Subject: Twist stepper with handlebar for home use

Hello,

We sell exercise equipment to people who train at home, often in small flats. We want a twist stepper: the user stands on two pedals, treads them in turn, and each foot swings outward as it sinks. Many of our buyers are unsure of their balance, so it needs a handlebar. We expect to sell 30,000 a year.

It must stand within 700 mm by 550 mm of floor, and one adult must be able to carry it, so 16 kg at most. Users weigh up to 100 kg and may put all of that on one pedal, right back on the heel. We want a factor of 1.5 against yield. The handlebar must take 300 N in any direction. A shoe 300 mm long must fit on the pedal.

The heel should fall at least 150 mm at the highest setting, and 50 mm or less for beginners. It should move outward by at least half of what it falls. Step height and handlebar height must both adjust without tools, the handlebar by at least 100 mm. Light and heavy users should both get a steady, controlled descent, for sessions of 20 minutes.

A small display should show steps and time, count at every step height, and run on household cells. The machine lives indoors on wood or carpet, gets sweat on it, and must not mark the floor.

Our target is 60 euros ex works, packed. Please don't spend money where the user won't notice it.

Our manufacturing partner is a general fitness-equipment works. It and its suppliers cast, forge, extrude, machine, press, bend and weld metal, mould plastics and rubber, plate and paint, and buy in standard hardware, hydraulics and electronics.

Regards,
Product manager, home fitness

# The design

**What the pedals ask of the frame**

The hard case is one user on one heel. I size for 1,110 N (113 kg) at 400 mm behind the pivot, or 444 N m. That equals 100 kg at 450 mm, within 10 mm of the plate's end, so it covers the brief. The handlebar case is 300 N at the grips.

The outward swing comes most cheaply from the pivot itself. If each pedal turns on an axle that rises outward, it moves sideways as it sinks, with no second joint. The ratio of outward movement to fall is the tangent of the slope. The brief's half needs 27 degrees; I take 35, which gives 0.70. The weight then thrusts along the axle with 1,110 × sin 35° = 640 N inward, which a plain flange can take.

I could hold each axle at both ends, but that adds two uprights outboard of the arms. A stub from a central column sees about 260 N m at its seat. On 24.7 mm bar (section modulus 1,479 mm³) that is 176 MPa, half of S355's yield, so the stub wins. A folded 3 mm seat props it 55 mm out from the column's axis.

The arms are 38 × 2 mm tube in S355. At the pivot, 444 N m over 1,935 mm³ gives 229 MPa, a factor of 1.55. That leaves little to save on the wall.

Two 50 mm floor tubes stand 420 mm apart, joined by one 40 × 40 × 3 mm beam from the column. With the load at 400 mm the rear tube's own caps carry up to 1,057 N. Over 398 mm to the beam's front end, that bends it to 90 MPa, twist not included. The beam leaves the column high, with its underside 117.5 mm up, so the pedal linkage fits below it, and then bends down to the rear tube.

A heel at 450 mm stands 30 mm behind the rear tube, and on that tube alone only the machine's own weight would keep it from tipping. So two rear feet of the same 50 mm tube run back from it, 135 mm either side of the middle, where the bumpers miss them. Their caps end 120 mm behind the tube's axis. Between the middles of the caps, the tipping edge runs from 205 mm out at 420 mm back to 135 mm out at 520 mm. The lowered heel is about 170 mm out, where the edge lies at 470 mm, 20 mm behind it. If one rear foot takes the whole rear load, 444 N m over 520 mm gives 854 N, which bends the foot to 32 MPa and the beam to 91 MPa.

**Making one foot lift the other**

Return springs could lift empty pedals, but a user standing evenly on both would sink. To hold half the weight at mid-plate, each spring would need 555 × 0.819 × 0.282 = 128 N m. A rocker between the arms does link them, but needs a rod with two ball joints on each side. A rope round a pulley needs one joint on each side, and moving the pulley also sets the step height. I choose the rope.

Each arm carries a lug that holds the rope's joint 56 mm from the axle. The 128 N m gives 2.3 kN there, and I estimate 2.4 kN with the rope's slant, or 3.4 kN with both heels loaded. A 6 mm rope rated 23 kN has a factor of 6.8 on the heels. Its ends are spherical rod ends, because the arms swing out of the rope's plane.

The pulley is 100 mm across and runs on a 6204 bearing. Its fork closes 1.5 mm behind the rim, so a slack rope can't leave the groove.

A front knob drives an M10 screw that pushes the pulley's carrier back. One millimetre takes up 2 mm of rope, which at 56 mm is about 2 degrees of pedal. One turn of 1.5 mm changes the heel by roughly 19 mm. The rope keeps the carrier against the screw, so it needs no lock.

**A descent that suits 60 kg and 100 kg**

A friction brake set for a heavy user wouldn't let a light one sink at all. An eddy-current brake needs gearing, since the pedal turns only some 30 degrees, and the price rules that out. An oil damper finds its own speed for each weight. At mid-plate the heavy user makes 1,110 × 0.819 × 0.282 = 256 N m about the axle. With the arm level the damper's lever is 115 mm, so it must give 2.2 kN. On the heel, 444 × 0.819 / 0.115 makes that 3.2 kN, which its specification must still name as a permitted load. I specify a sealed bought unit of 2.3 kN at 0.15 m/s, with ball eyes because the arm moves sideways. It works between 264 and 333 mm, inside its range of 250 to 345.

A rubber bumper under each heel lands on the rear tube and ends the stroke.

**Handlebar and counter**

A 40 mm post slides in a 50 mm one, both with 1.5 mm walls to save mass. With 300 N at full height, both stay near 150 MPa at their holes. A friction clamp would depend on how hard the user tightens it, so I use a sprung 10 mm pin in six holes at 25 mm pitch. The pin's threaded sleeve also presses on the inner post and takes out the play. At full height 151 mm of post is still inside.

For counting, a magnet on the left arm closes a reed switch near the bottom stop. That point is the same at every step height, which the top of the stroke isn't. Each pulse counts two steps. Two AAA cells give 3 V.

**Making 30,000 a year for the price**

The frame is stock tube, sawn, bent and MIG welded, then powder coated against sweat. Seats, ears, damper brackets and fork share one sheet thickness, 3 mm, and come from progressive dies, which asks for one thickness and proper bend radii. Axles, guide, spigot and lock sleeve are turned.

The pivots run on moulded nylon bushes, not ball bearings, because they only swing slowly. The foot plates are polypropylene, 346 mm long, with a 3 mm deck on ribs and drafted walls; steel straps across the arm carry them. The pulley is glass-filled nylon moulded round its bearing, which saves a press fit. The bumpers are compression moulded. Dampers, rope, bearing, sensor, display and fasteners are bought.

**Order of assembly**

Frame, arms and posts are welded and coated first. Foot caps go on, then the sensor and its lead. The rope is laid through the fork before the pulley is bolted in, and the carrier and knob follow. The arms, already fitted with bushes, bumpers and rope ends, slide on their axles and are closed with covers. Dampers and foot plates come next, then the lower post. The lead is drawn through both posts before they are joined. The counter goes on last.

**Check against the brief**

- Floor space: met as drawn, about 684 mm from the horns to the rear feet and 455 mm with both pedals down.
- Mass: met as drawn, 14.7 kg; the changes below may add 1.3 kg at most, to be weighed once they are made.
- 100 kg on one heel, factor 1.5: not proved. The steel's hand sums pass, but they don't see the stress at the corners of the beam's weld or at the arm's coped end, nor the fatigue of welds under repeated treading. A frame with its foot plates must be proof-loaded and then cycled under load before release, and the dampers must be rated for their 3.2 kN.
- Tipping: met by hand sum. 100 kg at 450 mm stands 20 mm in front of the edge between the rear caps, and the machine's own weight adds to that. A pull on the handlebar with one foot still on the floor isn't in this sum and has to be worked out.
- 300 N on the handlebar: the posts pass by hand sum in bending. A push on one grip, 181 mm off centre, twists the post with 54 N m and puts 2.7 kN on the pin; to be tested.
- Shoe of 300 mm: met, about 340 mm inside the rim.
- Heel fall: met, about 200 mm from a 32 degree swing with the carrier still 1 mm short of its highest setting, and down to nothing.
- Outward movement: met, 0.70 of the fall.
- Handlebar adjustment: met, 125 mm. Both adjustments work by hand.
- Steady descent for light and heavy users: to be tested.
- Sessions of 20 minutes: missed. A 700 N user sinking 0.1 m each second puts 70 W into the dampers. They get hot and allow only about 15 minutes. They need larger bodies and a vented guard against burns, proved together over 20 minutes at a 100 kg user's 98 W; both add price and mass.
- Counting at every height: missed in part. By estimate, steps set under 25 mm aren't counted, nor are strokes that turn back more than 14 mm above the bumper. A sensor of the arm's angle must replace the reed switch and count each change of direction; its draw on the cells has to be worked out.
- Steps and time on a display: met, a button changes between them.
- Household cells: met as drawn, two AAA; still open for the new sensor.
- Floor and sweat: only soft foot caps touch the floor; marking and corrosion to be tested.
- 60 euros: not costed; the parts, the work and the changes named here have to be added up before release. Stock tube, one sheet thickness, plain bushes and the bought damper serve it.

Two more points stay open. The rope bends round only 15 of its own diameters, so it is a wearing part. If it parts, both pedals sink under the user: it must outlast the machine in a loaded bending test, or get a larger pulley, which must clear the larger dampers. With both heels loaded the pulley's bearing sees about 6.5 kN, practically its static rating of 6.55 kN. That leaves no reserve, so the pulley needs a bearing with a higher rating.

The model that follows doesn't have these changes yet. It mustn't be released before they are made and the open tests are passed.

design.py (build123d, millimetres) builds the pieces and their assembly, and ends with product, the parts list, where each made piece names the folder of its shop programs. Its other words: bodies: what moves as one, the first standing still; joins: how the copies of a body hold; joints: a tree, each at 0 in the pose drawn; stops: copies that meet at the end of a range; loops: pins that close a linkage; couples: gears, screws, belts and cables; followers: pushed along until they touch; springs: their two ends; cables: drawn only; order: each copy with the way it comes from, and how far; show: about six seconds of the product at work; pushed: stays until it is moved on; carries: the load of its use; yearly: how many are made in a year; spec: the ratings, loads, sizes and flows of such a product. Part 1 of 2:

FILE: design.py
"""Twist stepper with handlebar: two pedals on sloping axles, linked by a rope and braked by oil dampers."""
from functools import cache
from math import asin, cos, degrees, radians, sin, sqrt, tan

from build123d import *

SIDES = (1, -1)  # right (+x), left
UP = (Align.CENTER, Align.CENTER, Align.MIN)
DOWN = (Align.CENTER, Align.CENTER, Align.MAX)

# Base
width, rear_y = 450, 420
tube_d, thin_wall, thick_wall, column_wall = 50, 1.5, 2, 4
cap_d, cap_length, cap_floor, cap_ribs = 62, 40, 3, 24
floor_z = cap_d / 2
tube_length = width - 2 * cap_floor
rear_foot_x, rear_foot_end = 135, 120  # clear of the bumpers; the caps end so far behind the rear tube's axis
column_foot, column_top = 40, 197
post_screws = [(0, 185), (0, 163), (90, 174), (-90, 174)]  # angle from the front, height
beam_w, beam_h, beam_wall, beam_z, beam_r, beam_fall = 40, 40, 3, 137.5, 250, 25
beam_slant = (beam_z - floor_z) / sin(radians(beam_fall))  # knee to the rear tube's axis
beam_knee = rear_y - beam_slant * cos(radians(beam_fall))
beam_short = 14  # the sawn end stops so far before that axis
vent_hole, weld_play = 6, 0.2

# Pivots; stations are measured along the axle from the column's axis
hub_z, slope = 100, 35
axle_d, journal_d, axle_root, axle_tap = 25, 24.7, 19, 19
seat_at, seat_w, seat_top, seat_foot = 55, 44, 30, 22
seat_edge = 16.3  # the flanges meet the column so far from its middle
beam_start = seat_w / 2  # the beam's sides butt on the seats' flanges
sheet, bend_r = 3, 3
sleeve_d, sleeve_bore, sleeve_length = 40, 34, 92
bush_flange, bush_length, key_d, end_play = 3, 22, 6, 1
sleeve_at = seat_at + bush_flange
axle_end = sleeve_at + sleeve_length + bush_flange + end_play
cover_t = 3.5

# Arms; y runs along the arm from the axle
arm_d, arm_at, arm_start, arm_length, toe = 38, 124, 8, 451, 3.5
lift = {1: -8.5, -1: 22.5}  # each arm's turn about its axle, up from level
lowest = -9  # the bumper meets the rear tube
strap_ys, strap_length, strap_w, strap_t = (175, 350), 112, 30, 5
screw_ys, bumper_y, bumper_drop = (210, 394), 436, 59.7
rivet_nut_d, rivet_flange = 9, 1.5
ferrule_d, ferrule_bore = 9, 6.4  # steel under the screws that hold plastic or rubber
lug_at, lug_lean, lug_t, lug_w, lug_horns, lug_reach, lug_r = 84, 20, 10, 38, 10, 62, 13  # it leans outward from upright
rope_bolt_d, rope_ball_d, rope_ball_w, rope_eye_d, rope_eye_w, rope_neck = 10, 18, 12, 30, 7, 48  # spherical bearing GE 10 FW, tilts 18 degrees
spacer_d, spacer_length = 14, 3  # lets the eye tilt beside the lug
bolt_hole, bolt_play = 8.5, 0.2

# Step sensor, on stations of the left axle
tab_at, tab_t, tab_w, tab_reach = 70, 3, 16, 90
tab_turn = lowest - 2  # magnet and reed line up just past the bottom stop: it closes there at every step height, and opens 4 degrees higher
magnet_d, magnet_t, sensor_gap, sensor_d, sensor_length, sensor_nut_h = 5, 2, 3, 6, 32, 3
holder_at, holder_t, holder_w, holder_end, holder_foot = 39, 2, 16, 8, 12
core_d, lead_squeeze = 1.4, 0.4  # the lead's two cores; clips and grommets are so much tighter
clips = [(66, -90), (44, 0)]  # y and turn of two P-clips on the beam's left side: one by the sensor, one where the lead turns upward
clip_screw, clip_reach, clip_w, clip_t = 4, 8, 9.5, 1.2
clip_bore = 2 * core_d - lead_squeeze
clip_r = clip_bore / 2 + clip_t

# Foot plate, in the arm's coordinates
plate_inner, plate_outer, plate_bulge = -55, 55, 77
plate_toe, plate_heel, toe_bow, heel_bow = 118, 446, 6, 12
deck_z, deck_t, rim_z, guard_z, skirt_z, heel_z = 35, 3, 48, 54, 29, -10
rib_t, long_ribs, saddle_ys = 2.2, (-40, -14, 14, 40), (124, 150, 237, 270, 303, 375, 436)
cross_ribs = (190, 335, 412, *saddle_ys[1:-1])
stud_pitch, well_d, well_floor = 10, 14, 3

# Step height adjuster, along y
screw_z, guide_d, guide_front, guide_back, guide_thread = 85, 24, -28, 38, 14
shank_d, shank_play, shank_front, head_ys, stop_y = 14, 0.3, 4, (56, 66), 33
carrier_travel, keyway_w, keyway_depth = (-17, 1), 6, 3.6  # at -16 both pedals lie on their bumpers, and the rope is slack
pulley_y, pulley_d, pulley_w, rope_d, rope_r = 118, 100, 16, 6, 45
bearing_bore, bearing_d, bearing_w, bearing_lip = 20, 47, 14, 1.5  # ball bearing 6204
fork_gap, fork_play, fork_tip, fork_lap, keeper_gap, ear_r = 20, 0.3, 12, 8, 1.5, 12
fork_y = pulley_y + pulley_d / 2 + keeper_gap + sheet  # the fork closes behind the rim, and keeps a slack rope in the groove
knob_d, knob_y, knob_depth, knob_skirt, knob_lobes, knob_screw = 58, -46, 11, 6, 8, 50

# Damper, a bought unit; stations are measured from its lower eye
damper_x, damper_rise, damper_y = 105, 10, 312
bracket_gap, bracket_reach = 22, 21
ear_taper, ear_tips = 22, 7  # the lower ears wrap the floor tube to so far behind its axis
eye_d, eye_w, eye_ball, eye_neck, eye_play = 26, 12, 19, 11.5, 0.3  # the eye tilts 13 degrees, and the ball's necks leave that play in the bracket
damper_d, damper_start, damper_end, damper_top, rod_d, rod_length = 38, 49, 211, 219, 10, 160

# Post and handlebar
post_top, spigot_low, spigot_high, spigot_bore, spigot_mouth = 632, 47, 40, 25, 41
plug_welds = (12, 28)  # at the back of the post
collar_d, collar_t, collar_length, pip_z, pip_d = 54, 4, 35, 618, 5
lock_z, boss_d, boss_pilot, boss_length = 588, 24, 19, 12
ball_d, ball_y, ball_back = 46, -55, 17
upper_d, upper_foot, upper_top = 40, 380, 879
hole_first, hole_pitch, hole_count, slider_t, slider_pip = 488, 25, 6, 8, (6, 11)
post_travel = (lock_z - hole_first - (hole_count - 1) * hole_pitch - 1, lock_z - hole_first + 1)  # just past the first and last hole
key_z, key_screw, key_nut_h, key_nut_pilot = 506, 5, 4, 7  # a screw at the back runs in the upper post's slot
lead_hole, lead_z = 12, 255  # passes the lead's plug
grommet_z, post_cap_d, post_cap_t = 856, 36.8, 2  # cap
bar_d, bar_z, bar_half, bar_r, bar_bend, bar_horn, bar_lean = 25, 882, 116, 65, 114, 205, 27.5
bar_bolt_x, grip_d, grip_start, plug_d = 14, 33, 42, 31
grip_bore = 23.5  # stretched over the bar

# Pop pin; z runs outward from the upper post's wall
lock_thread, lock_pitch, lock_af, lock_head, lock_floor, lock_end = 16, 1.5, 17, 18, 26, 30
pin_d, pin_tip, pin_guide, pin_pull, pin_neck, pin_stem, insert_d, insert_length = 10, 7, 9, 8, 7.4, 6, 7, 8
spring_d, spring_wire, spring_coils, spring_free = 9.4, 0.8, 5, 23  # 7 N at rest, 16 N pulled

# Counter, in its own coordinates: z = 0 is the underside
counter_z, counter_tilt = 906, 17
mount_t, mount_w, mount_back, mount_riser, mount_end = 2.5, 44, 9, -13, -33
mount_neck, neck_ys = 24, (-8, -20)
mount_screws, jack_at = [(-13, -26), (13, -26)], (0, -26)
jack_w, jack_h, jack_pin, jack_plug_d, jack_plug_length = 8, 11, 2.5, 6, 14  # 2.5 mm jack
case_half, case_tail, case_back, case_step, case_front, case_bow = 38, 32, 6, -28, -58, 11
case_seam, case_h, case_wall = 4, 29, 2
case_screws, boss_h = [(-23, -30), (23, -30)], 9.5
board_w, board_ys, board_corner, board_z, board_t = 54, (-58, -2), 4, 15.2, 1.6
lcd_y, lcd_size, lcd_pads, lcd_pitch, zebra_length, zebra_w, zebra_squeeze = -32, (36, 22, 2.8), 6, 2.54, 39, 3, 0.7
lcd_z, zebra_y = case_h - case_wall - lcd_size[2], (lcd_size[1] - zebra_w) / 2
button_y, button_d, switch_h, plunger_h = -8, 10, 3.5, 5.5
cell_y, cell_z, cell_pitch, cell_length, hatch, ribbon_w = -47.5, board_z - 7, 11.5, 44.3, (47, 23), 8
door_screws = [(-30, cell_y), (30, cell_y)]


def turned(points, rounds=()):
    """A solid of revolution about z from (radius, z) corners; rounds are (corner number, radius)."""
    with BuildPart() as part:
        with BuildSketch(Plane.XZ) as section:
            Polygon(*points, align=None)
            for k, radius in rounds:
                fillet(section.vertices().sort_by_distance((*points[k], 0))[0], radius)
        revolve(axis=Axis.Z)
    return part.part


def tube(d, wall, start, end):
    with BuildPart() as part:
        with BuildSketch(Plane.XY.offset(start)):
            Circle(d / 2)
            Circle(d / 2 - wall, mode=Mode.SUBTRACT)
        extrude(amount=end - start)
    return part.part


def tube_plug(d, bore, dome, count):
    """A soft domed cap whose hollow stem grips a tube's bore with its barbs."""
    r, stem, barb, end = d / 2, bore / 2 + 0.05, bore / 2 + 0.6, -2 - 4 * count
    barbs = [corner for z in (-2.5 - 4 * k for k in range(count)) for corner in ((stem, z), (barb, z), (barb, z - 1), (stem, z - 3.5))]
    with BuildPart() as plug:
        with BuildSketch(Plane.XZ):
            with BuildLine():
                ThreePointArc((0, dome), (r / 2, 0.75 * dome + 0.4), (r - 0.05, 1.5))
                Polyline((r - 0.05, 1.5), (r, 0), (stem, 0), *barbs[:-1], (stem - 0.4, end), (stem - 2, end), (stem - 2.3, 0.2), (0, dome - 2.7), (0, dome))
            make_face()
        revolve(axis=Axis.Z)
    return plug.part


def drafted(outline, start, end, angle):
    """A flat outline drawn from z = start to z = end, up or down, narrowing as it goes."""
    with BuildPart() as part:
        extrude(outline, abs(end - start), taper=angle)
        if end < start:
            mirror(about=Plane.XY, mode=Mode.REPLACE)
    return Pos(0, 0, start) * part.part


def pierced(part, holes):
    """The part with holes through one wall: (place, diameter), each running out along its place's z."""
    with BuildPart() as result:
        add(part)
        for place, d in holes:
            with Locations(place):
                Cylinder(d / 2, tube_d, align=UP, mode=Mode.SUBTRACT)
    return result.part


def radial(angle, z):
    """A place on the post's axis whose z points outward, at an angle from the front."""
    return Pos(0, 0, z) * Rot(0, 0, angle) * Rot(90, 0, 0)


def axle(side):
    """z runs up the axle from the column's axis."""
    return Pos(0, 0, hub_z) * Rot(0, side * (90 - slope), 0)


def swing(side):
    return axle(side) * Rot(0, 0, side * lift[side]) * axle(side).inverse()


def level_arm(side):
    return Pos((axle(side) * Pos(0, 0, arm_at)).position) * Rot(0, 0, -side * toe)


def channel(gap, cheek, holes):
    """Sheet folded to a U along x, its web's outside on z = 0; cheek is the side outline in (x, z)."""
    with BuildPart() as part:
        with BuildSketch(Plane.YZ) as section:
            RectangleRounded(gap + 2 * sheet, 200, bend_r + sheet, align=(Align.CENTER, Align.MAX))
            offset(amount=-sheet, mode=Mode.SUBTRACT)
        extrude(amount=50, both=True)
        with BuildSketch(Plane.XZ):
            add(cheek)
            if holes:
                with Locations(*holes):
                    Circle(bolt_hole / 2, mode=Mode.SUBTRACT)
        extrude(amount=gap, both=True, mode=Mode.INTERSECT)
    return part.part


def ear(reach):
    with BuildSketch() as outline:
        Rectangle(2 * ear_r, reach, align=(Align.CENTER, Align.MAX))
        with Locations((0, -reach)):
            Circle(ear_r)
    return outline.sketch


# ---- Base
def make_floor_tube():
    return tube(tube_d, thin_wall, -tube_length / 2, tube_length / 2)


def make_rear_foot():
    """The origin lies on the rear tube's axis, and z points backward."""
    with BuildPart() as foot:
        add(tube(tube_d, thin_wall, column_foot - floor_z, rear_foot_end - cap_floor))
        Cylinder(tube_d / 2, 2 * tube_d, rotation=(0, 90, 0), mode=Mode.SUBTRACT)
    return foot.part


def make_foot_cap():
    r, bore, depth = cap_d / 2, 0.98 * tube_d / 2, cap_length - cap_floor  # stretched over the tube
    with BuildPart() as cap:
        add(turned([(bore + 0.15, 0), (r, 0), (r - 0.35, cap_length - 4), (r - 3, cap_length), (0, cap_length), (0, depth), (bore - 0.2, depth)]))
        with PolarLocations(r + 0.2, cap_ribs, 180 / cap_ribs):
            Cone(2, 2.4, cap_length, align=UP, mode=Mode.SUBTRACT)
    return cap.part


column_holes = [*[(axle(side) * Pos(0, 0, 10), axle_d) for side in SIDES], *[(radial(angle, screw_z), guide_d + weld_play) for angle in (0, 180)],
                (radial(180, beam_z), vent_hole), *[(radial(*place), 9) for place in post_screws]]


def make_column():
    with BuildPart() as column:
        add(tube(tube_d, column_wall, column_foot, column_top))
        with Locations((0, 0, floor_z)):
            Cylinder(tube_d / 2, 2 * tube_d, rotation=(0, 90, 0), mode=Mode.SUBTRACT)
    return pierced(column.part, column_holes)


clip_places = [Pos(0, y, beam_z) * Rot(0, -90, turn) for y, turn in clips]  # M4 in the left wall


def make_beam():
    run = beam_slant - beam_short
    with BuildPart() as beam:
        with BuildLine(Plane.YZ):
            FilletPolyline((beam_start, beam_z), (beam_knee, beam_z), (beam_knee + run * cos(radians(beam_fall)), beam_z - run * sin(radians(beam_fall))), radius=beam_r)
        with BuildSketch(Plane.XZ.offset(-beam_start)):
            with Locations((0, beam_z)):
                RectangleRounded(beam_w, beam_h, 2 * beam_wall)
                RectangleRounded(beam_w - 2 * beam_wall, beam_h - 2 * beam_wall, beam_wall, mode=Mode.SUBTRACT)
        sweep()
        Cylinder(tube_d / 2, column_top, align=UP, mode=Mode.SUBTRACT)
        with Locations((0, rear_y, floor_z)):
            Cylinder(tube_d / 2, 2 * beam_w, rotation=(0, 90, 0), mode=Mode.SUBTRACT)
    return pierced(beam.part, [(place, clip_screw) for place in clip_places])


def seat_cheek():
    """A flange of the axle seat: its slanted edge stands upright against the column."""
    low = [(x, (seat_edge - x * sin(radians(slope))) / cos(radians(slope)) - seat_at) for x in (-seat_top, seat_foot)]
    return Polygon((-seat_top, 0), *low, (seat_foot, 0), align=None)


def make_axle_seat():
    cheek = seat_cheek()
    with BuildPart() as seat:
        add(channel(seat_w - 2 * sheet, cheek, []))
        Hole(axle_d / 2)
    return seat.part


def make_axle():
    with BuildPart() as part:
        add(turned([(0, axle_root), (journal_d / 2, axle_root), (journal_d / 2, axle_end - 1), (journal_d / 2 - 1, axle_end), (0, axle_end)]))
        with Locations((0, 0, axle_end)):
            Hole(4, axle_tap)  # M8
            Hole(3.4, axle_tap + 5)
    return part.part


def make_damper_ear():
    """The origin lies on the floor tube's axis, and x points at the bolt."""
    pin = tube_d / 2 + bracket_reach
    apex = pin + ear_r / sin(radians(ear_taper))
    half = (apex - ear_tips) * tan(radians(ear_taper))
    with BuildPart() as part:
        with BuildSketch() as outline:
            Polygon((ear_tips, -half), (apex, 0), (ear_tips, half), align=None)
            fillet(outline.vertices().sort_by(Axis.X)[-1], ear_r)
            Circle(tube_d / 2, mode=Mode.SUBTRACT)
            fillet(outline.vertices().group_by(Axis.X)[0], 1)
            with Locations((pin, 0)):
                Circle(bolt_hole / 2, mode=Mode.SUBTRACT)
        extrude(amount=sheet / 2, both=True)
    return part.part


# ---- Arms
sleeve_notches = [(radial(180, z), key_d) for z in (0, sleeve_length)]  # key the bushes


def make_pivot_sleeve():
    return pierced(tube(sleeve_d, (sleeve_d - sleeve_bore) / 2, 0, sleeve_length), sleeve_notches)


def make_pivot_bush():
    r, bore, end = sleeve_bore / 2 + 0.04, axle_d / 2, bush_length - bush_flange
    with BuildPart() as bush:
        add(turned([(bore + 0.05, 5), (bore + 2.5, -bush_flange), (sleeve_d / 2, -bush_flange), (sleeve_d / 2, 0), (r, 0), (r, end - 1.5), (r - 0.6, end), (bore + 0.1, end), (bore, bush_length / 2 - bush_flange)]))
        with Locations(radial(180, 0) * Pos(0, 0, r - 1)):
            Cone(key_d / 2 - 0.2, key_d / 2 - 0.3, sleeve_d / 2 - r + 0.7, align=UP)
    return bush.part


cover_outside = [(12, cover_t + 3), (13, cover_t), (sleeve_d / 2 - 1.5, cover_t), (sleeve_d / 2, cover_t - 1.5)]
cover_recess = [(10, cover_t + 3), (9.5, cover_t), (bolt_hole / 2, cover_t)]


def make_axle_cover():
    return turned([(bolt_hole / 2, 0), (sleeve_d / 2, 0), *cover_outside[::-1], *cover_recess])


sleeve_on_arm = level_arm(1).inverse() * axle(1) * Pos(0, 0, arm_at)
rivet_nuts = [*[Pos(0, y) for y in screw_ys], Pos(0, bumper_y) * Rot(180, 0, 0)]


@cache
def make_right_arm():
    with BuildPart() as arm:
        add(tube(arm_d, thick_wall, arm_start, arm_length), rotation=(-90, 0, 0))
        with Locations(sleeve_on_arm):
            Cylinder(sleeve_d / 2, sleeve_length, mode=Mode.SUBTRACT)
    return pierced(arm.part, [(place, rivet_nut_d) for place in rivet_nuts])


def make_left_arm():
    return mirror(make_right_arm(), Plane.YZ)


def make_arm_plug():
    return tube_plug(arm_d, arm_d - 2 * thick_wall, 3.5, 2)


def make_strap():
    with BuildPart() as strap:
        with BuildSketch():
            RectangleRounded(strap_length, strap_w, 4)
        extrude(amount=strap_t)
    return strap.part


def make_damper_bracket():
    return channel(bracket_gap, ear(bracket_reach), [(0, -bracket_reach)])


lug_edge = [(lug_horns, lug_w / 2), (sleeve_d / 2 + 4, lug_w / 2), (lug_reach, lug_r)]


def make_rope_lug():
    """The origin lies on the axle, and x points at the bolt."""
    with BuildPart() as lug:
        with BuildSketch():
            Polygon(*[(x, -y) for x, y in lug_edge], *lug_edge[::-1], align=None)
            with Locations((lug_reach, 0)):
                Circle(lug_r)
                Circle(rope_bolt_d / 2 + bolt_play, mode=Mode.SUBTRACT)
        extrude(amount=lug_t / 2, both=True)
        Cylinder(sleeve_d / 2, sleeve_length, rotation=(0, lug_lean - slope, 0), mode=Mode.SUBTRACT)
    return lug.part


def make_spacer():
    return tube(spacer_d, (spacer_d - rope_bolt_d - bolt_play) / 2, 0, spacer_length)


def make_magnet_tab():
    with BuildPart() as tab:
        with BuildSketch():
            with Locations((0, tab_reach / 2)):
                SlotCenterToCenter(tab_reach, tab_w, rotation=90)
            Circle(sleeve_d / 2, mode=Mode.SUBTRACT)
        extrude(amount=tab_t)
    return tab.part


holder_leg = (holder_at * cos(radians(slope)) - beam_w / 2) / sin(radians(slope)) - holder_t / 2 * tan(radians(slope / 2))  # from the sensor to the bend


def make_sensor_holder():
    """Its leg stands square to the axle, and its foot lies on the beam's side."""
    with BuildPart() as holder:
        with BuildSketch(Plane.YZ):
            with BuildLine():
                foot = (holder_leg + holder_foot * cos(radians(slope)), holder_t / 2 + holder_foot * sin(radians(slope)))
                FilletPolyline((-holder_end, holder_t / 2), (holder_leg, holder_t / 2), foot, radius=1.5 * holder_t)
            trace(line_width=holder_t)
        extrude(amount=holder_w / 2, both=True)
        Hole(sensor_d / 2 + bolt_play)
    return holder.part


def plate_outline(inset):
    with BuildSketch() as outline:
        with BuildLine():
            a, b, c, d = (plate_inner, plate_toe), (plate_outer, plate_toe), (plate_outer, plate_heel), (plate_inner, plate_heel)
            ThreePointArc(a, (0, plate_toe - toe_bow), b)
            ThreePointArc(b, (plate_bulge, (plate_toe + plate_heel) / 2), c)
            ThreePointArc(c, (0, plate_heel + heel_bow), d)
            Line(d, a)
        make_face()
        if inset:
            offset(amount=-inset)
        fillet(outline.vertices().sort_by(Axis.Y)[2:], 30 - inset)
        fillet(outline.vertices().sort_by(Axis.Y)[:2], 24 - inset)
    return outline.sketch


@cache
def make_right_foot_plate():
    top, strap_top, well_z = deck_z + deck_t, arm_d / 2 + strap_t, arm_d / 2 + rivet_flange
    under = Plane.XY.offset(deck_z)
    inside = plate_outline(9).face()
    studs = [(x + row % 2 * stud_pitch / 2, y) for row, y in enumerate(range(plate_toe, plate_heel + heel_bow, stud_pitch)) for x in range(-50, plate_bulge, stud_pitch)]
    studs = [(x, y) for x, y in studs if inside.is_inside((x, y)) and all(sqrt(x * x + (y - at) ** 2) > well_d - 2 for at in screw_ys)]
    stud = extrude(Rectangle(4.5, 4.5, 45), 1.2, taper=30)
    with BuildPart() as plate:
        add(drafted(plate_outline(0), deck_z, guard_z, 1.5))
        add(drafted(plate_outline(3), guard_z, top, 1.5), mode=Mode.SUBTRACT)
        add(drafted(plate_outline(0), deck_z, heel_z, 0.7))
        add(drafted(plate_outline(2.6), heel_z, deck_z, 0.7), mode=Mode.SUBTRACT)
        with BuildSketch(Plane.YZ):  # the rim stands higher at toe and heel, and the skirt hides the arm's end
            Polygon((plate_toe + 5, guard_z + 1), (plate_toe + 35, rim_z), (plate_heel - 35, rim_z), (plate_heel - 5, guard_z + 1), align=None)
            Polygon((0, skirt_z), (0, heel_z - 1), (plate_heel - 2, heel_z - 1), (plate_heel - 10, skirt_z), align=None)
        extrude(amount=100, both=True, mode=Mode.SUBTRACT)
        with BuildPart():
            with BuildSketch(under):
                with Locations(*[(0, y) for y in cross_ribs]):
                    Rectangle(3 * plate_bulge, rib_t)
            extrude(amount=skirt_z + 1 - deck_z, taper=1)
            extrude(under * plate_outline(1.5), -deck_z, mode=Mode.INTERSECT)
        with BuildSketch(under):
            with Locations(*[(x, (saddle_ys[0] + saddle_ys[-1]) / 2) for x in long_ribs]):
                Rectangle(rib_t, saddle_ys[-1] - saddle_ys[0] - 8)
        extrude(amount=strap_top - deck_z, taper=0.7)
        with BuildSketch(under):
            with Locations(*[(0, y) for y in saddle_ys]):
                Rectangle(arm_d + 6, rib_t + 0.4)
        extrude(amount=12 - deck_z, taper=0.7)
        with Locations((0, arm_length, 0)):
            Cylinder(arm_d / 2, arm_length, rotation=(90, 0, 0), align=UP, mode=Mode.SUBTRACT)
        with Locations(*[(0, y, 0) for y in screw_ys]):
            add(turned([(0, well_z), (well_d / 2 + 2, well_z), (well_d / 2 + 2.3, deck_z), (0, deck_z)]))
            add(turned([(0, 0), (ferrule_d / 2 + 0.15, 0), (ferrule_d / 2 + 0.15, well_z + well_floor), (well_d / 2 - 0.3, well_z + well_floor), (well_d / 2, top), (0, top)]), mode=Mode.SUBTRACT)
        add(Compound([Pos(*at, top) * stud for at in studs]))
    return plate.part


def make_left_foot_plate():
    return mirror(make_right_foot_plate(), Plane.YZ)


bumper_seat = -arm_d / 2 - rivet_flange
bumper_floor = bumper_seat - well_floor

def make_ferrule():
    return tube(ferrule_d, (ferrule_d - ferrule_bore) / 2, 0, well_floor)


def make_bumper():
    """85 Shore A; the screw's head squeezes the web round the ferrule."""
    bore, web = 0.97 * ferrule_d / 2, bumper_floor - 0.6
    with BuildPart() as bumper:
        add(turned([(7, -13), (13, -13), (15.5, 16 - bumper_drop), (12, -bumper_drop), (6.5, -bumper_drop), (6.2, web), (bore, web), (bore, bumper_seat), (7, bumper_seat)], [(2, 12), (3, 3)]))
        Cylinder(arm_d / 2, arm_d, rotation=(90, 0, 0), mode=Mode.SUBTRACT)
    return bumper.part


# ---- Step height adjuster
stop_place = Pos(0, 0, stop_y) * Rot(0, -90, 0)
guide_step = guide_front + guide_thread


def make_carrier_guide():
    """z is the product's y. M10 for the knob's bolt in front, and M5 for the stop screw."""
    r, bore = guide_d / 2, shank_d / 2
    guide = turned([(5, guide_front), (r, guide_front), (r, guide_back), (bore, guide_back), (bore, guide_step), (5, guide_step - 1.2)])
    return pierced(guide, [(stop_place, 5)])


keyway = (stop_y - carrier_travel[1] + 0.5, stop_y - carrier_travel[0] - 0.5)  # its ends stop the carrier


shank_profile = [(0, shank_front), ((shank_d - shank_play) / 2 - 1, shank_front), *[((shank_d - shank_play) / 2, y) for y in (shank_front + 1, head_ys[0])]]

def make_carrier_shank():
    with BuildPart() as shank:
        add(turned([*shank_profile, (0, head_ys[0])]))
        with BuildSketch(Plane.XY.offset(head_ys[0])):
            Rectangle(fork_gap, fork_gap)
        extrude(amount=head_ys[1] - head_ys[0])
        with BuildSketch(Plane.YZ.offset(keyway_depth - shank_d / 2)):
            SlotCenterPoint((0, sum(keyway) / 2), (0, keyway[1]), keyway_w)
        extrude(amount=-keyway_depth, mode=Mode.SUBTRACT)
    return shank.part


def fork_cheek():
    """It narrows where it laps the shank's square head."""
    end = head_ys[1] - fork_lap - fork_y
    edge = [(ear_r, 0), (ear_r, end + 3 * fork_lap), (fork_tip / 2, end + fork_lap), (fork_tip / 2, end)]
    return Polygon(*edge, *[(-x, z) for x, z in edge[::-1]], align=None)


def make_pulley_fork():
    cheek = fork_cheek()
    return channel(fork_gap, cheek, [(0, pulley_y - fork_y)])


def make_pulley():
    """Moulded round its bearing, with a lip over each face."""
    r, h, seat, rim, lip = pulley_d / 2, pulley_w / 2, bearing_d / 2, rope_r - rope_d / 2 - 3, bearing_w / 2 + bearing_lip
    with BuildPart() as pulley:
        add(turned([(seat, 0), (r, 0), (r, h), (rim + 4, h), (rim + 0.5, 4), (rim, 1.75), (seat + 3.3, 1.75), (seat + 3, lip), (seat - 2, lip), (seat - 2, bearing_w / 2), (seat, bearing_w / 2)]))
        with BuildSketch():
            with PolarLocations((seat + 1 + rim + 4) / 2, 12):
                Rectangle(rim + 3 - seat, 2.4)
        extrude(amount=h - 1, taper=1)
        mirror(about=Plane.XY)
        with BuildSketch(Plane.XZ):
            with BuildLine():
                flank = Line((r + 1, h - 2), (rope_r - 1, rope_d / 2))
                ThreePointArc(flank @ 1, (rope_r - rope_d / 2, 0), (rope_r - 1, -rope_d / 2))
                Polyline((rope_r - 1, -rope_d / 2), (r + 1, 2 - h), flank @ 0)
            make_face()
        revolve(axis=Axis.Z, mode=Mode.SUBTRACT)
    return pulley.part


pulley_bush_profile = [(bearing_bore / 2 - 0.5, 0.3), (bearing_bore / 2 - 0.01, 1), (bearing_bore / 2 - 0.01, bearing_w / 2), (13, bearing_w / 2), (13, (fork_gap - fork_play) / 2)]
pulley_bush_bore = 8 + bolt_play


def make_pulley_bush():
    """Two of them clamp the bearing's inner ring; z = 0 is its middle."""
    return turned([(pulley_bush_bore / 2, pulley_bush_profile[0][1]), *pulley_bush_profile, (pulley_bush_bore / 2, pulley_bush_profile[-1][1])])


def knob_lobes_body(wall):
    r, top = knob_d / 2, knob_depth - wall
    with BuildPart() as body:
        for z, size in ((-knob_skirt, r - wall), (top, r - wall - 0.5)):
            with BuildSketch(Plane.XY.offset(z)) as outline:
                Circle(size)
                with PolarLocations(size + 13, knob_lobes, 180 / knob_lobes):
                    Circle(16, mode=Mode.SUBTRACT)
                fillet(outline.vertices(), 5)
        loft()
        add(turned([(0, -knob_skirt), (r + 1, -knob_skirt), (r + 1, top - 5), (r - 10, top), (0, top)], [(3, 15)]), mode=Mode.INTERSECT)
    return body.part


def make_step_knob():
    """Moulded over the head of its bolt, whose underside is z = 0."""
    with BuildPart() as knob:
        add(knob_lobes_body(0))
        add(knob_lobes_body(3), mode=Mode.SUBTRACT)
        add(turned([(0, -12), (8, -12), (8.3, -3), (11.5, -3), (11.8, knob_depth - 2), (0, knob_depth - 2)]))
        add(hex_bolt(10, knob_screw), mode=Mode.SUBTRACT)
    return knob.part


# ---- Post and handlebar
lower_post_holes = [(radial(0, lock_z), boss_pilot + weld_play), (radial(0, pip_z), pip_d + 0.5), (radial(180, key_z), key_nut_pilot), (radial(180, lead_z), lead_hole),
                    *[(radial(180, column_top + z), 8) for z in plug_welds]]
upper_post_holes = [(radial(0, grommet_z), lead_hole), *[(radial(0, hole_first + k * hole_pitch), pin_d + 0.5) for k in range(hole_count)],
                    *[(radial(angle, upper_foot + slider_pip[1]), slider_pip[0] + 0.5) for angle in (0, 180)]]


def make_lower_post():
    return pierced(tube(tube_d, thin_wall, column_top, post_top), lower_post_holes)


spigot_radii = (tube_d / 2 - column_wall - 0.25, tube_d / 2 - thin_wall - 0.15)
spigot_hollow = [(spigot_mouth / 2, column_top + spigot_high), (spigot_mouth / 2, column_top + 9), (spigot_bore / 2, column_top + 1)]


def make_post_spigot():
    (low, high), bore, foot, top = spigot_radii, spigot_bore / 2, column_top - spigot_low, column_top + spigot_high
    spigot = turned([(bore, foot), (low - 1, foot), (low, foot + 1), (low, column_top), (high, column_top + 1), (high, top), *spigot_hollow])
    return pierced(spigot, [(radial(*place), 8) for place in post_screws])  # M8


boss_profile = [(boss_pilot / 2, 0), (boss_pilot / 2, thin_wall), (boss_d / 2, thin_wall), (boss_d / 2, boss_length)]


def make_knob_boss():
    """Its pilot fills the post's hole, and its shoulder sets the depth; M16 x 1.5."""
    return turned([(lock_thread / 2, 0), *boss_profile, (lock_thread / 2, boss_length)])


def collar_slots():
    with BuildPart() as slots:
        with BuildSketch(Plane.XZ.offset(collar_d / 2)):
            with Locations((-5, -collar_length - 1), (5, -collar_length - 1)):
                Rectangle(2.2, collar_length - 1, align=(Align.CENTER, Align.MIN))
        extrude(amount=-9, taper=1)
    return slots.part


def make_post_collar():
    """z = 0 is the post's rim; a pip on a thin tongue snaps into the post."""
    r, bore, pip = tube_d / 2 - thin_wall - 0.2, upper_d / 2 + 0.3, pip_z - post_top
    with BuildPart() as collar:
        add(turned([(bore + 0.4, -collar_length), (r, -collar_length), (r, 0), (collar_d / 2, 0), (collar_d / 2 - 0.2, collar_t), (bore, collar_t)], [(4, 1.5)]))
        with BuildSketch(Plane.XY.offset(-collar_length)):
            with Locations((0, -bore)):
                Rectangle(10, 3.4)
        extrude(amount=collar_length - 3, taper=0.6, mode=Mode.SUBTRACT)
        add(collar_slots(), mode=Mode.SUBTRACT)
        with Locations(radial(0, pip) * Pos(0, 0, r - 0.5)):
            Cone(pip_d / 2, pip_d / 2 - 0.1, 1.4, align=UP)
    return collar.part


post_slot = (key_z - post_travel[1] + 0.5, key_z - post_travel[0] - 0.5)  # keeps the holes in line with the pin, and its ends stop the post


def make_upper_post():
    with BuildPart() as post:
        add(tube(upper_d, thin_wall, upper_foot, upper_top))
        with Locations((0, 0, bar_z)):
            Cylinder(bar_d / 2, 2 * upper_d, rotation=(0, 90, 0), mode=Mode.SUBTRACT)
        with BuildSketch(Plane.XZ):
            SlotCenterPoint((0, sum(post_slot) / 2), (0, post_slot[1]), key_screw + 1)
        extrude(amount=-upper_d, mode=Mode.SUBTRACT)
    return pierced(post.part, upper_post_holes)


def make_post_slider():
    """z = 0 is the upper post's foot, into which two pips snap."""
    r, plug, (pip, height) = tube_d / 2 - thin_wall - 0.3, upper_d / 2 - thin_wall - 0.15, slider_pip
    with BuildPart() as slider:
        add(turned([(r - 0.1, -slider_t), (r, 0), (plug, 0), (plug, 14), (plug - 0.6, 16), (plug - 1.9, 16), (plug - 1.7, -2.5), (r - 2.5, -2.5), (r - 2.3, -slider_t)]))
        with Locations(*[radial(angle, height) * Pos(0, 0, plug - 0.5) for angle in (0, 180)]):
            Cone(pip / 2, pip / 2 - 0.4, 1.25, align=UP)
    return slider.part


def make_post_cap():
    with BuildPart() as cap:
        Cylinder(post_cap_d / 2, post_cap_t, align=DOWN)
    return cap.part


lock_relief, lock_bores = (lock_thread / 2 - 1, lock_head - 2 * lock_pitch), (pin_d + 0.2, pin_stem + 0.3)


def make_lock_sleeve():
    """The knob turns it by its hexagon, and its nose then clamps the upper post."""
    r, (root, relief) = lock_thread / 2, lock_relief
    with BuildPart() as sleeve:
        add(turned([(0, 0), (root, 0), (r, 1), (r, relief), (root, relief), (root, lock_head), (0, lock_head)]))
        with BuildSketch(Plane.XY.offset(lock_head)):
            RegularPolygon(lock_af / 2, 6, major_radius=False)
        extrude(amount=lock_end - lock_head)
        for d, depth in zip(lock_bores, (lock_floor, lock_end)):
            Cylinder(d / 2, depth, align=UP, mode=Mode.SUBTRACT)
    return sleeve.part


pin_thread, pin_end = lock_end - 0.5, lock_end + insert_length
pin_nose = [(0, -pin_tip), (pin_d / 2 - 1.2, -pin_tip), (pin_d / 2, 1.2 - pin_tip), (pin_d / 2, pin_guide), (pin_neck / 2, pin_guide), (pin_neck / 2, lock_floor - pin_pull)]


def make_lock_pin():
    """The neck guides the spring and ends the pull; the stem ends in M6."""
    return turned([*pin_nose, (pin_stem / 2, lock_floor - pin_pull), (pin_stem / 2, pin_end), (0, pin_end)])


def make_lock_spring():
    return tube(spring_d, spring_wire, 0, lock_floor - pin_guide)


socket_floor = lock_end + upper_d / 2 + ball_y


def make_ball_knob():
    """The back half, moulded round its insert; its socket slides on the sleeve's hexagon. z = 0 is the ball's middle."""
    r, top = ball_d / 2, socket_floor + insert_length + 2
    with BuildPart() as knob:
        Sphere(r)
        Box(2 * ball_d, 2 * ball_d, ball_back, align=DOWN, mode=Mode.INTERSECT)
        with BuildPart(mode=Mode.SUBTRACT):
            Sphere(r - 3)
            Box(2 * ball_d, 2 * ball_d, ball_back - 3, align=DOWN, mode=Mode.INTERSECT)
        add(turned([(0, -ball_back + 1), (12.3, -ball_back + 1), (12, socket_floor + 3), (6.6, socket_floor + 3), (6.5, top), (0, top)]))
        with BuildSketch(Plane.XY.offset(-ball_back)):
            RegularPolygon(lock_af / 2 + 0.3, 6, major_radius=False)
        extrude(amount=ball_back + socket_floor, taper=0.6, mode=Mode.SUBTRACT)
        with Locations((0, 0, socket_floor)):
            Cylinder(insert_d / 2, insert_length, align=UP, mode=Mode.SUBTRACT)
    return knob.part


def make_ball_cap():
    r = ball_d / 2
    with BuildPart() as cap:
        Sphere(r)
        Sphere(r - 2.5, mode=Mode.SUBTRACT)
        split(bisect_by=Plane.XY)
        add(turned([(r - 4.6, -2.5), (r - 3.3, -2.5), (r - 3.1, 0), (r - 2, 0), (r - 3, 8), (r - 4.8, 10.5)]))  # locating lip
    return cap.part


def bar_path(start):
    """Half of the handlebar's centre line, lying flat."""
    with BuildLine() as path:
        straight = Line((start, 0), (bar_half, 0))
        bend = JernArc(straight @ 1, (1, 0), bar_r, bar_bend)
        PolarLine(bend @ 1, bar_horn, bar_bend)
    return path.wire()


def bent_tube(start, d, bore):
    path = bar_path(start)
    with BuildPart() as part:
        with BuildSketch(Plane.YZ.offset(start)):
            Circle(d / 2)
            Circle(bore / 2, mode=Mode.SUBTRACT)
        sweep(path=path)
    return part.part


bar_nuts = [Pos(side * bar_bolt_x, 0) * Rot(-90 - bar_lean, 0, 0) for side in SIDES]


def make_handlebar():
    with BuildPart() as bar:
        add(bent_tube(0, bar_d, bar_d - 2 * thin_wall))
        mirror(about=Plane.YZ)
    return pierced(bar.part, [(place, rivet_nut_d) for place in bar_nuts])


def make_grip():
    return bent_tube(grip_start, grip_d, grip_bore)


def make_bar_plug():
    return tube_plug(plug_d, bar_d - 2 * thin_wall, 6, 3)


# ---- Counter
counter = Pos(0, 0, counter_z) * Rot(-counter_tilt, 0, 0)
mount_z, mount_hole = bar_z + bar_d / 2 + rivet_flange, 6.6
mount_holes = [(jack_at, jack_plug_d + 1.4), *[(at, 3.2) for at in mount_screws]]
mount_end_at = (counter * Pos(0, mount_end, -mount_t / 2)).position
mount_line = [(mount_back, mount_z + mount_t / 2), (mount_riser, mount_z + mount_t / 2),
              (mount_riser, mount_end_at.Z + (mount_end_at.Y - mount_riser) * tan(radians(counter_tilt))), (mount_end_at.Y, mount_end_at.Z)]


def make_counter_mount():
    with BuildPart() as mount:
        with BuildSketch(Plane.YZ):
            with BuildLine():
                FilletPolyline(*mount_line, radius=1.5 * mount_t)
            trace(line_width=mount_t)
        extrude(amount=mount_w / 2, both=True)
        with BuildSketch(Plane.YZ.offset(mount_neck / 2)):
            edge = [(counter * Pos(0, neck_ys[1], z)).position for z in (-15, 5)]
            Polygon((neck_ys[0], mount_z - 1), (neck_ys[0], mount_z + 25), *[(p.Y, p.Z) for p in edge[::-1]], align=None)
        mirror(extrude(amount=mount_w, mode=Mode.SUBTRACT), Plane.YZ, mode=Mode.SUBTRACT)
        with Locations(*[(x, 0, mount_z) for x in (-bar_bolt_x, bar_bolt_x)]):
            Cylinder(mount_hole / 2, mount_t, align=UP, mode=Mode.SUBTRACT)
        for at, d in mount_holes:
            with Locations(counter * Pos(*at)):
                Cylinder(d / 2, mount_t, align=DOWN, mode=Mode.SUBTRACT)
    return mount.part


@cache
def case_outline(inset):
    with BuildSketch(Plane.XY.offset(case_seam)) as outline:
        with BuildLine():
            side = [(case_half, case_front), (case_half, case_step), (case_tail, case_step + 8), (case_tail - 2, case_back)]
            Polyline(*side, *[(-x, y) for x, y in reversed(side)])
            ThreePointArc((-case_half, case_front), (0, case_front - case_bow), side[0])
        make_face()
        fillet(outline.vertices(), 8)
        if inset:
            offset(amount=-inset)
    return outline.sketch


def case_room():
    return extrude(case_outline(case_wall), case_h - case_wall - case_seam, taper=1.5)


def make_counter_top():
    ceiling, (length, depth, _) = case_h - case_wall, lcd_size
    outer, room = case_outline(0), case_room()
    with BuildPart() as top:
        extrude(outer, case_h - case_seam, taper=1.5)
        fillet(top.edges().group_by(Axis.Z)[-1], 2)
        add(room, mode=Mode.SUBTRACT)
        with BuildSketch(Plane.XY.offset(case_h)):  # bezel
            with Locations((0, lcd_y - 8)):
                Ellipse(30, 23)
        extrude(amount=1.5, taper=30)
        with BuildSketch(Plane.XY.offset(ceiling)):
            with Locations((0, lcd_y)):
                RectangleRounded(length - 4, depth - 6, 2)
        extrude(amount=4, taper=-20, mode=Mode.SUBTRACT)
        with BuildSketch(Plane.XY.offset(ceiling)):  # cradle of the glass and its contact strips
            with Locations((0, lcd_y)):
                Rectangle(zebra_length + 3.2, depth + 3.2)
                Rectangle(length + 0.2, depth + 0.2, mode=Mode.SUBTRACT)
                Rectangle(2 * length, depth - 3 * zebra_w - 0.2, mode=Mode.SUBTRACT)
                with GridLocations(1, 2 * zebra_y, 1, 2):
                    Rectangle(zebra_length + 0.2, zebra_w + 0.2, mode=Mode.SUBTRACT)
        extrude(amount=board_z + board_t + 1.5 - ceiling, taper=0.6)
        with Locations((0, button_y, ceiling)):
            Cylinder(button_d / 2 + 0.4, case_wall, align=UP, mode=Mode.SUBTRACT)
        with Locations(*case_screws):
            add(turned([(0.9, board_z + board_t), (2.5, board_z + board_t), (2.65, ceiling), (0.9, ceiling)]))
    return top.part


def case_wells():
    """The recesses in which the case screws' heads lie, and the holes that the other screws tap."""
    well = turned([(0, 0), (2.7, 0), (2.45, board_z - 1.5), (1.2, board_z - 1.5), (1.2, board_z), (0, board_z)])
    return [*[Pos(*at) * well for at in case_screws], *[Pos(*at) * Cone(1.2, 1.1, boss_h, align=UP) for at in (*mount_screws, *door_screws)]]


def make_counter_base():
    outer, lip, room, wells = case_outline(0), case_outline(case_wall + 0.15), case_outline(case_wall + 1.4), case_wells()
    with BuildPart() as base:
        extrude(outer, -case_seam, taper=5)
        extrude(lip, 2, taper=2)
        extrude(Pos(0, 0, 2) * room, case_wall - case_seam - 2, taper=1, mode=Mode.SUBTRACT)
        with Locations(*case_screws):
            add(turned([(0, case_wall), (4.2, case_wall), (3.9, board_z), (0, board_z)]))
        with Locations(*mount_screws, *door_screws):
            add(turned([(0, case_wall), (3.1, case_wall), (3, boss_h), (0, boss_h)]))
        with Locations((0, button_y)):  # carries the board under the switch
            add(turned([(0, case_wall), (1.5, case_wall), (1.2, board_z), (0, board_z)]))
        with Locations(jack_at):
            Cylinder(jack_plug_d / 2 + 0.4, case_wall, align=UP, mode=Mode.SUBTRACT)
        add(wells, mode=Mode.SUBTRACT)
        with BuildSketch():
            with Locations((0, cell_y)):
                RectangleRounded(*hatch, 1)
        extrude(amount=case_wall, mode=Mode.SUBTRACT)
    return base.part


def make_cell_door():
    with BuildPart() as door:
        with BuildSketch():
            with Locations((0, cell_y)):
                RectangleRounded(hatch[0] + 22, hatch[1] + 3, 6)
        extrude(amount=-1.5, taper=5)
        with BuildSketch():
            with Locations((0, cell_y)):
                RectangleRounded(hatch[0] - 0.4, hatch[1] - 0.4, 2)
            offset(amount=-1.2, mode=Mode.SUBTRACT)
        extrude(amount=case_wall)
        with Locations(*door_screws):
            Hole(1.6)
    return door.part


button_flange = case_h - case_wall - board_z - board_t - switch_h - plunger_h - 0.6  # clear of the ceiling
button_top = 5.2


def make_button():
    """A soft key, stretched over the switch's plunger, whose tip is z = 0."""
    r, flange, top = button_d / 2, button_flange, button_top
    return turned([(0, 0), (1.6, 0), (1.6, -3), (2.8, -3), (2.9, top - 2), (r - 1.3, top - 2), (r - 1.2, flange - 1.2), (r + 1.2, flange - 1.2), (r + 1.2, flange), (r, flange), (r - 0.1, top), (0, top)], [(10, 1)])


def make_board():
    with BuildPart() as board:
        with BuildSketch():
            with Locations((0, sum(board_ys) / 2)):
                RectangleRounded(board_w, board_ys[1] - board_ys[0], board_corner)
            with Locations(*case_screws):
                Circle(1.2, mode=Mode.SUBTRACT)
        extrude(amount=board_t)
    return board.part


# ---- Bought parts
HEXAGONS = {6: (10, 4), 8: (13, 5.3), 10: (16, 6.4)}  # across flats, height of a bolt's head


def hex_bolt(d, length):
    with BuildPart() as bolt:
        with BuildSketch():
            RegularPolygon(HEXAGONS[d][0] / 2, 6, major_radius=False)
        extrude(amount=HEXAGONS[d][1])
        Cylinder(d / 2, length, align=DOWN)
    return bolt.part


def nut(d, flats, height, collar=0):
    with BuildPart() as part:
        with BuildSketch():
            RegularPolygon(flats / 2, 6, major_radius=False)
        extrude(amount=height)
        if collar:
            add(turned([(0, height), (0.47 * flats, height), (0.4 * flats, height + collar), (0, height + collar)]))
        Hole(d / 2)
    return part.part


def round_screw(d, length, head_d, head_h, key=0):
    """A button head with a hexagon socket, or a pan head with a cross recess."""
    with BuildPart() as screw:
        add(turned([(0, -length), (d / 2, -length), (d / 2, 0), (head_d / 2, 0), (head_d / 2, head_h), (0, head_h)], [(4, head_h * (0.85 if key else 0.5))]))
        with BuildSketch(Plane.XY.offset(head_h)):
            if key:
                RegularPolygon(key / 2, 6, major_radius=False)
            else:
                Rectangle(d, d / 5)
                Rectangle(d / 5, d)
        extrude(amount=-0.6 * head_h, mode=Mode.SUBTRACT)
    return screw.part


def make_damper_tube():
    """The cylinder with its joint's socket; piston, valves, seals and oil stay undrawn."""
    r, bore = damper_d / 2, rod_d / 2 + 0.04
    with BuildPart() as cylinder:
        add(turned([(0, 0), (6, 0), (6, 17), (12, 28), (12, 36), (9, 37), (9, damper_start - 6), (r, damper_start - 2), (r, damper_end), (r - 2, damper_end + 2), (12, damper_end + 2),
                    (11, damper_top), (bore, damper_top), (bore, damper_start), (0, damper_start)]))
        Cylinder(eye_d / 2, bracket_gap, rotation=(0, 90, 0), mode=Mode.SUBTRACT)
    return cylinder.part


def make_damper_rod():
    with BuildPart() as part:
        Cylinder(rod_d / 2, rod_length, align=UP)
        with Locations((0, 0, rod_length)):
            Cylinder(eye_d / 2, eye_w, rotation=(0, 90, 0), mode=Mode.SUBTRACT)
    return part.part


def swivel(d, width, ball_d, ball_w, bolt_d, neck_d=0):
    """A spherical joint along z: its eye, and its ball, which may have a neck on each side."""
    with BuildPart() as eye:
        Cylinder(d / 2, width)
        Sphere(ball_d / 2 + 0.03, mode=Mode.SUBTRACT)
    with BuildPart() as ball:
        Sphere(ball_d / 2)
        Box(d, d, ball_w, mode=Mode.INTERSECT)
        if neck_d:
            Cylinder(neck_d / 2, ball_w)
        Hole(bolt_d / 2 + 0.02)
    return eye.part, ball.part


def rope_end():
    """The eye with the shank that is swaged on the rope, and its ball."""
    ring, ball = swivel(rope_eye_d, rope_eye_w, rope_ball_d, rope_ball_w, rope_bolt_d)
    with BuildPart() as eye:
        add(ring)
        add(turned([(0, rope_eye_d / 2 - 3), (3, rope_eye_d / 2 - 3), (rope_d - 0.5, rope_eye_d / 2 + 3), (rope_d - 0.5, rope_neck), (0, rope_neck)]), rotation=(-90, 0, 0))
    return eye.part, ball


def cap_screw(d, length):
    with BuildPart() as screw:
        add(turned([(0, -length), (d / 2, -length), (d / 2, 0), (0.8 * d, 0), (0.8 * d, d), (0, d)], [(4, 1)]))
        with BuildSketch(Plane.XY.offset(d)):
            RegularPolygon(0.4 * d, 6, major_radius=False)
        extrude(amount=-0.55 * d, mode=Mode.SUBTRACT)
    return screw.part


def make_key_nut():
    with BuildPart() as part:
        add(nut(key_screw, 10, key_nut_h))
        add(tube(key_nut_pilot - weld_play, (key_nut_pilot - weld_play - key_screw) / 2, -0.7, 0))
    return part.part


def make_grommet():
    """The post's hole holds it shut, and its flat bore grips the lead."""
    r, groove = lead_hole / 2, -thin_wall - 0.9
    with BuildPart() as grommet:
        add(turned([(0, groove - 1.8), (r + 1, groove - 1.8), (r + 1, groove), (r, groove), (r, 0), (r + 1.2, 0), (r + 0.5, 2), (0, 2)]))
        with BuildSketch():
            SlotCenterToCenter(core_d, core_d - lead_squeeze)
        extrude(amount=lead_hole, both=True, mode=Mode.SUBTRACT)
    return grommet.part

def make_lead_clip():
    """Drawn shut by its screw, whose axis is z."""
    with BuildPart() as clip:
        with BuildSketch(Plane.YZ):
            with Locations((-clip_reach, 0)):
                Rectangle(clip_reach + clip_w / 2, 2 * clip_t, align=(Align.MIN, Align.MIN))
            with Locations((-clip_reach, clip_r)):
                Circle(clip_r)
                Circle(clip_bore / 2, mode=Mode.SUBTRACT)
        extrude(amount=clip_w / 2, both=True)
        Hole(clip_screw / 2 + bolt_play)
    return clip.part


def make_jack():
    """It hangs under the board, whose underside is z = 0."""
    with BuildPart() as jack:
        Box(jack_w, jack_w, jack_h, align=DOWN)
        with Locations((0, 0, -0.5)):
            Cylinder(jack_pin / 2, jack_h, align=DOWN, mode=Mode.SUBTRACT)
    return jack.part


def make_lead_plug():
    r = jack_plug_d / 2
    return turned([(0, -jack_plug_length), (r - 1, -jack_plug_length), (r, -4), (r, 0), (jack_pin / 2, 0), (jack_pin / 2, jack_h - 1), (0, jack_h - 1)])


ribbon_r, ribbon_t = 5.35, 0.2  # round the cells

def make_cell_ribbon():
    """It runs behind both cells, and its free end lies over them."""
    with BuildPart() as ribbon:
        with BuildSketch(Plane.YZ):
            with BuildLine():
                front = -cell_pitch / 2 - ribbon_r
                FilletPolyline((cell_pitch, ribbon_r), (front, ribbon_r), (front, -ribbon_r), (cell_pitch / 2, -ribbon_r), radius=4)
            trace(line_width=ribbon_t)
        extrude(amount=ribbon_w / 2, both=True)
    return ribbon.part


def make_cell_holder():
    """Holder for two AAA cells (IEC R03), open downward, shut in between board and floor; the origin lies between their middles."""
    with BuildPart() as holder:
        with Locations((0, 0, board_z - cell_z)):
            Box(52.6, 24.6, 13, align=DOWN)
        with GridLocations(1, cell_pitch, 1, 2):
            Cylinder(5.3, cell_length, rotation=(0, 90, 0), mode=Mode.SUBTRACT)
            Box(cell_length, 9.6, 11, align=DOWN, mode=Mode.SUBTRACT)
        with Locations((0, 0, ribbon_r + ribbon_t / 2)):
            Box(ribbon_w + 2, 30, 15, align=DOWN, mode=Mode.SUBTRACT)
    return holder.part


def arm(side):
    return swing(side) * level_arm(side)


def pivot(side, station):
    return swing(side) * axle(side) * Pos(0, 0, station)


def across(side):
    """Turns z to point outward along x."""
    return Rot(0, side * 90, 0)


def lug(side):
    return pivot(side, lug_at) * Rot(0, 0, 90 - 90 * side) * Rot(0, slope - lug_lean, 0)


def rope_pin(side, station=0):
    """The middle of a rope end's ball; z runs outward along its bolt."""
    return lug(side) * Pos(lug_reach, 0, station - lug_t / 2 - spacer_length - rope_ball_w / 2)


def rope_eye(side):
    """y runs along the rope, to where it meets the pulley."""
    pin = Plane(rope_pin(side))
    way = pulley.position - pin.origin
    way = way.rotate(Axis.Z, -side * degrees(asin(rope_r / way.length))).normalized()
    return Plane(pin.origin, way.cross(pin.z_dir), pin.z_dir - way * way.dot(pin.z_dir)).location


def bracket(side, upper):
    if upper:
        return arm(side) * Pos(0, damper_y, -arm_d / 2) * Rot(0, 0, 90)
    return Pos(side * damper_x, 0, floor_z) * Rot(90 + damper_rise, 0, 0) * Pos(0, 0, -tube_d / 2) * Rot(0, 0, 90)


def joint(side, upper):
    """The middle of a damper's ball joint; z runs outward along its bolt."""
    return bracket(side, upper) * Pos(0, 0, -bracket_reach) * Rot(side * 90, 0, 0)


def damper(side, station=0):
    low, high = (joint(side, upper).position for upper in (0, 1))
    way = (high - low).normalized()
    return Plane(low, Vector(1, 0, 0) - way * way.X, way).location * Pos(0, 0, station)


def rod(side, station=0):
    return damper(side, (joint(side, 1).position - joint(side, 0).position).length - rod_length + station)


def eye(side, upper):
    return (rod(side, rod_length) if upper else damper(side)) * across(side)


JOINTS = [(side, upper) for side in SIDES for upper in (0, 1)]
rear_feet = [Pos(side * rear_foot_x, rear_y, floor_z) * Rot(-90, 0, 0) for side in SIDES]
adjuster = Pos(0, 0, screw_z) * Rot(-90, 0, 0)
step_knob = radial(0, screw_z) * Pos(0, 0, -knob_y)
pulley = Pos(0, pulley_y, screw_z)
magnet_tab = pivot(-1, tab_at) * Rot(0, 0, tab_turn)
sensor_holder = axle(-1) * Pos(0, tab_reach, holder_at) * Rot(0, 0, -90)
sensor = sensor_holder * Pos(0, 0, tab_at - magnet_t - sensor_gap - holder_at)
lead_clips = [place * Pos(0, 0, beam_w / 2) for place in clip_places]
lock = radial(0, lock_z) * Pos(0, 0, upper_d / 2)
ball = radial(0, lock_z) * Pos(0, 0, -ball_y)
key = radial(180, key_z) * Pos(0, 0, tube_d / 2)
bar = Pos(0, 0, bar_z) * Rot(90 + bar_lean, 0, 0)
bar_tip = bar_path(0).location_at(1)
horns = [bar, bar * Rot(0, 180, 0)]
board_top = counter * Pos(0, 0, board_z + board_t)
lead_plug = counter * Pos(*jack_at, board_z - jack_h)
flip = Rot(180, 0, 0)

if __name__ == "__main__":
    floor_tube, rear_foot, foot_cap, seat, stub, damper_ear, damper_bracket = make_floor_tube(), make_rear_foot(), make_foot_cap(), make_axle_seat(), make_axle(), make_damper_ear(), make_damper_bracket()
    sleeve, bush, cover, strap, rope_lug, bumper, spacer = make_pivot_sleeve(), make_pivot_bush(), make_axle_cover(), make_strap(), make_rope_lug(), make_bumper(), make_spacer()
    damper_tube, damper_rod, (damper_eye, joint_ball) = make_damper_tube(), make_damper_rod(), swivel(eye_d, eye_w, eye_ball, bracket_gap - eye_play, 8, eye_neck)
    ferrule, grip, plug, arm_plug, pulley_bush, grommet, (terminal, rope_ball) = make_ferrule(), make_grip(), make_bar_plug(), make_arm_plug(), make_pulley_bush(), make_grommet(), rope_end()
    bar_washer, lock_nut, rope_nut, sensor_nut = tube(12, 2.8, 0, 1.6), nut(8, 13, 6.8, 2.4), nut(rope_bolt_d, 16, 8.4, 3), nut(sensor_d, 10, sensor_nut_h)
    joint_bolt, rope_bolt = hex_bolt(8, 40), cap_screw(rope_bolt_d, 40)
    post_screw, cover_screw, bar_screw = round_screw(8, 12, 14, 4.4, 5), round_screw(8, 20, 14, 4.4, 5), round_screw(6, 16, 10.5, 3.3, 4)
    plate_screw, case_screw, mount_screw = round_screw(6, 16, 12, 4.6), round_screw(2.2, 9.5, 4.2, 1.8), round_screw(2.9, 9.5, 5.5, 2.4)
    rivet_nut = turned([(3, rivet_flange), (6.5, rivet_flange), (6.5, 0), (rivet_nut_d / 2, 0), (rivet_nut_d / 2, -12), (3, -12)])  # without the bulge behind the wall
    zebra = Box(zebra_length, zebra_w, lcd_z - board_z - board_t + zebra_squeeze, align=UP)
    cell = turned([(0, 0), (5.15, 0), (5.15, 43.1), (1.85, 43.1), (1.85, cell_length), (0, cell_length)])
    assembly = Compound(children=[
        *[Pos(0, y, floor_z) * across(1) * floor_tube for y in (0, rear_y)],  # Floor tube
        *[place * rear_foot for place in rear_feet],  # Rear foot
        *[Pos(side * (width / 2 - cap_length), y, floor_z) * across(side) * foot_cap for y in (0, rear_y) for side in SIDES],  # Foot cap
        *[place * Pos(0, 0, rear_foot_end - cap_length) * foot_cap for place in rear_feet],  # Foot cap
        make_column(),  # Column-1
        make_beam(),  # Beam-1
        *[axle(side) * Pos(0, 0, seat_at) * Rot(0, 0, 90 - 90 * side) * seat for side in SIDES],  # Axle seat
        *[axle(side) * stub for side in SIDES],  # Axle
        *[Pos(side * damper_x + k * (bracket_gap + sheet) / 2, 0, floor_z) * Rot(damper_rise, 0, 0) * Plane.YZ.location * damper_ear for side in SIDES for k in SIDES],  # Damper ear
        *[bracket(side, upper=True) * damper_bracket for side in SIDES],  # Damper bracket
        *[pivot(side, sleeve_at) * sleeve for side in SIDES],  # Pivot sleeve
        *[place * bush for side in SIDES for place in (pivot(side, sleeve_at), pivot(side, sleeve_at + sleeve_length) * Rot(0, 180, 0))],  # Pivot bush
        *[axle(side) * Pos(0, 0, axle_end) * cover for side in SIDES],  # Axle cover
        *[axle(side) * Pos(0, 0, axle_end + cover_t) * cover_screw for side in SIDES],  # Cover screw
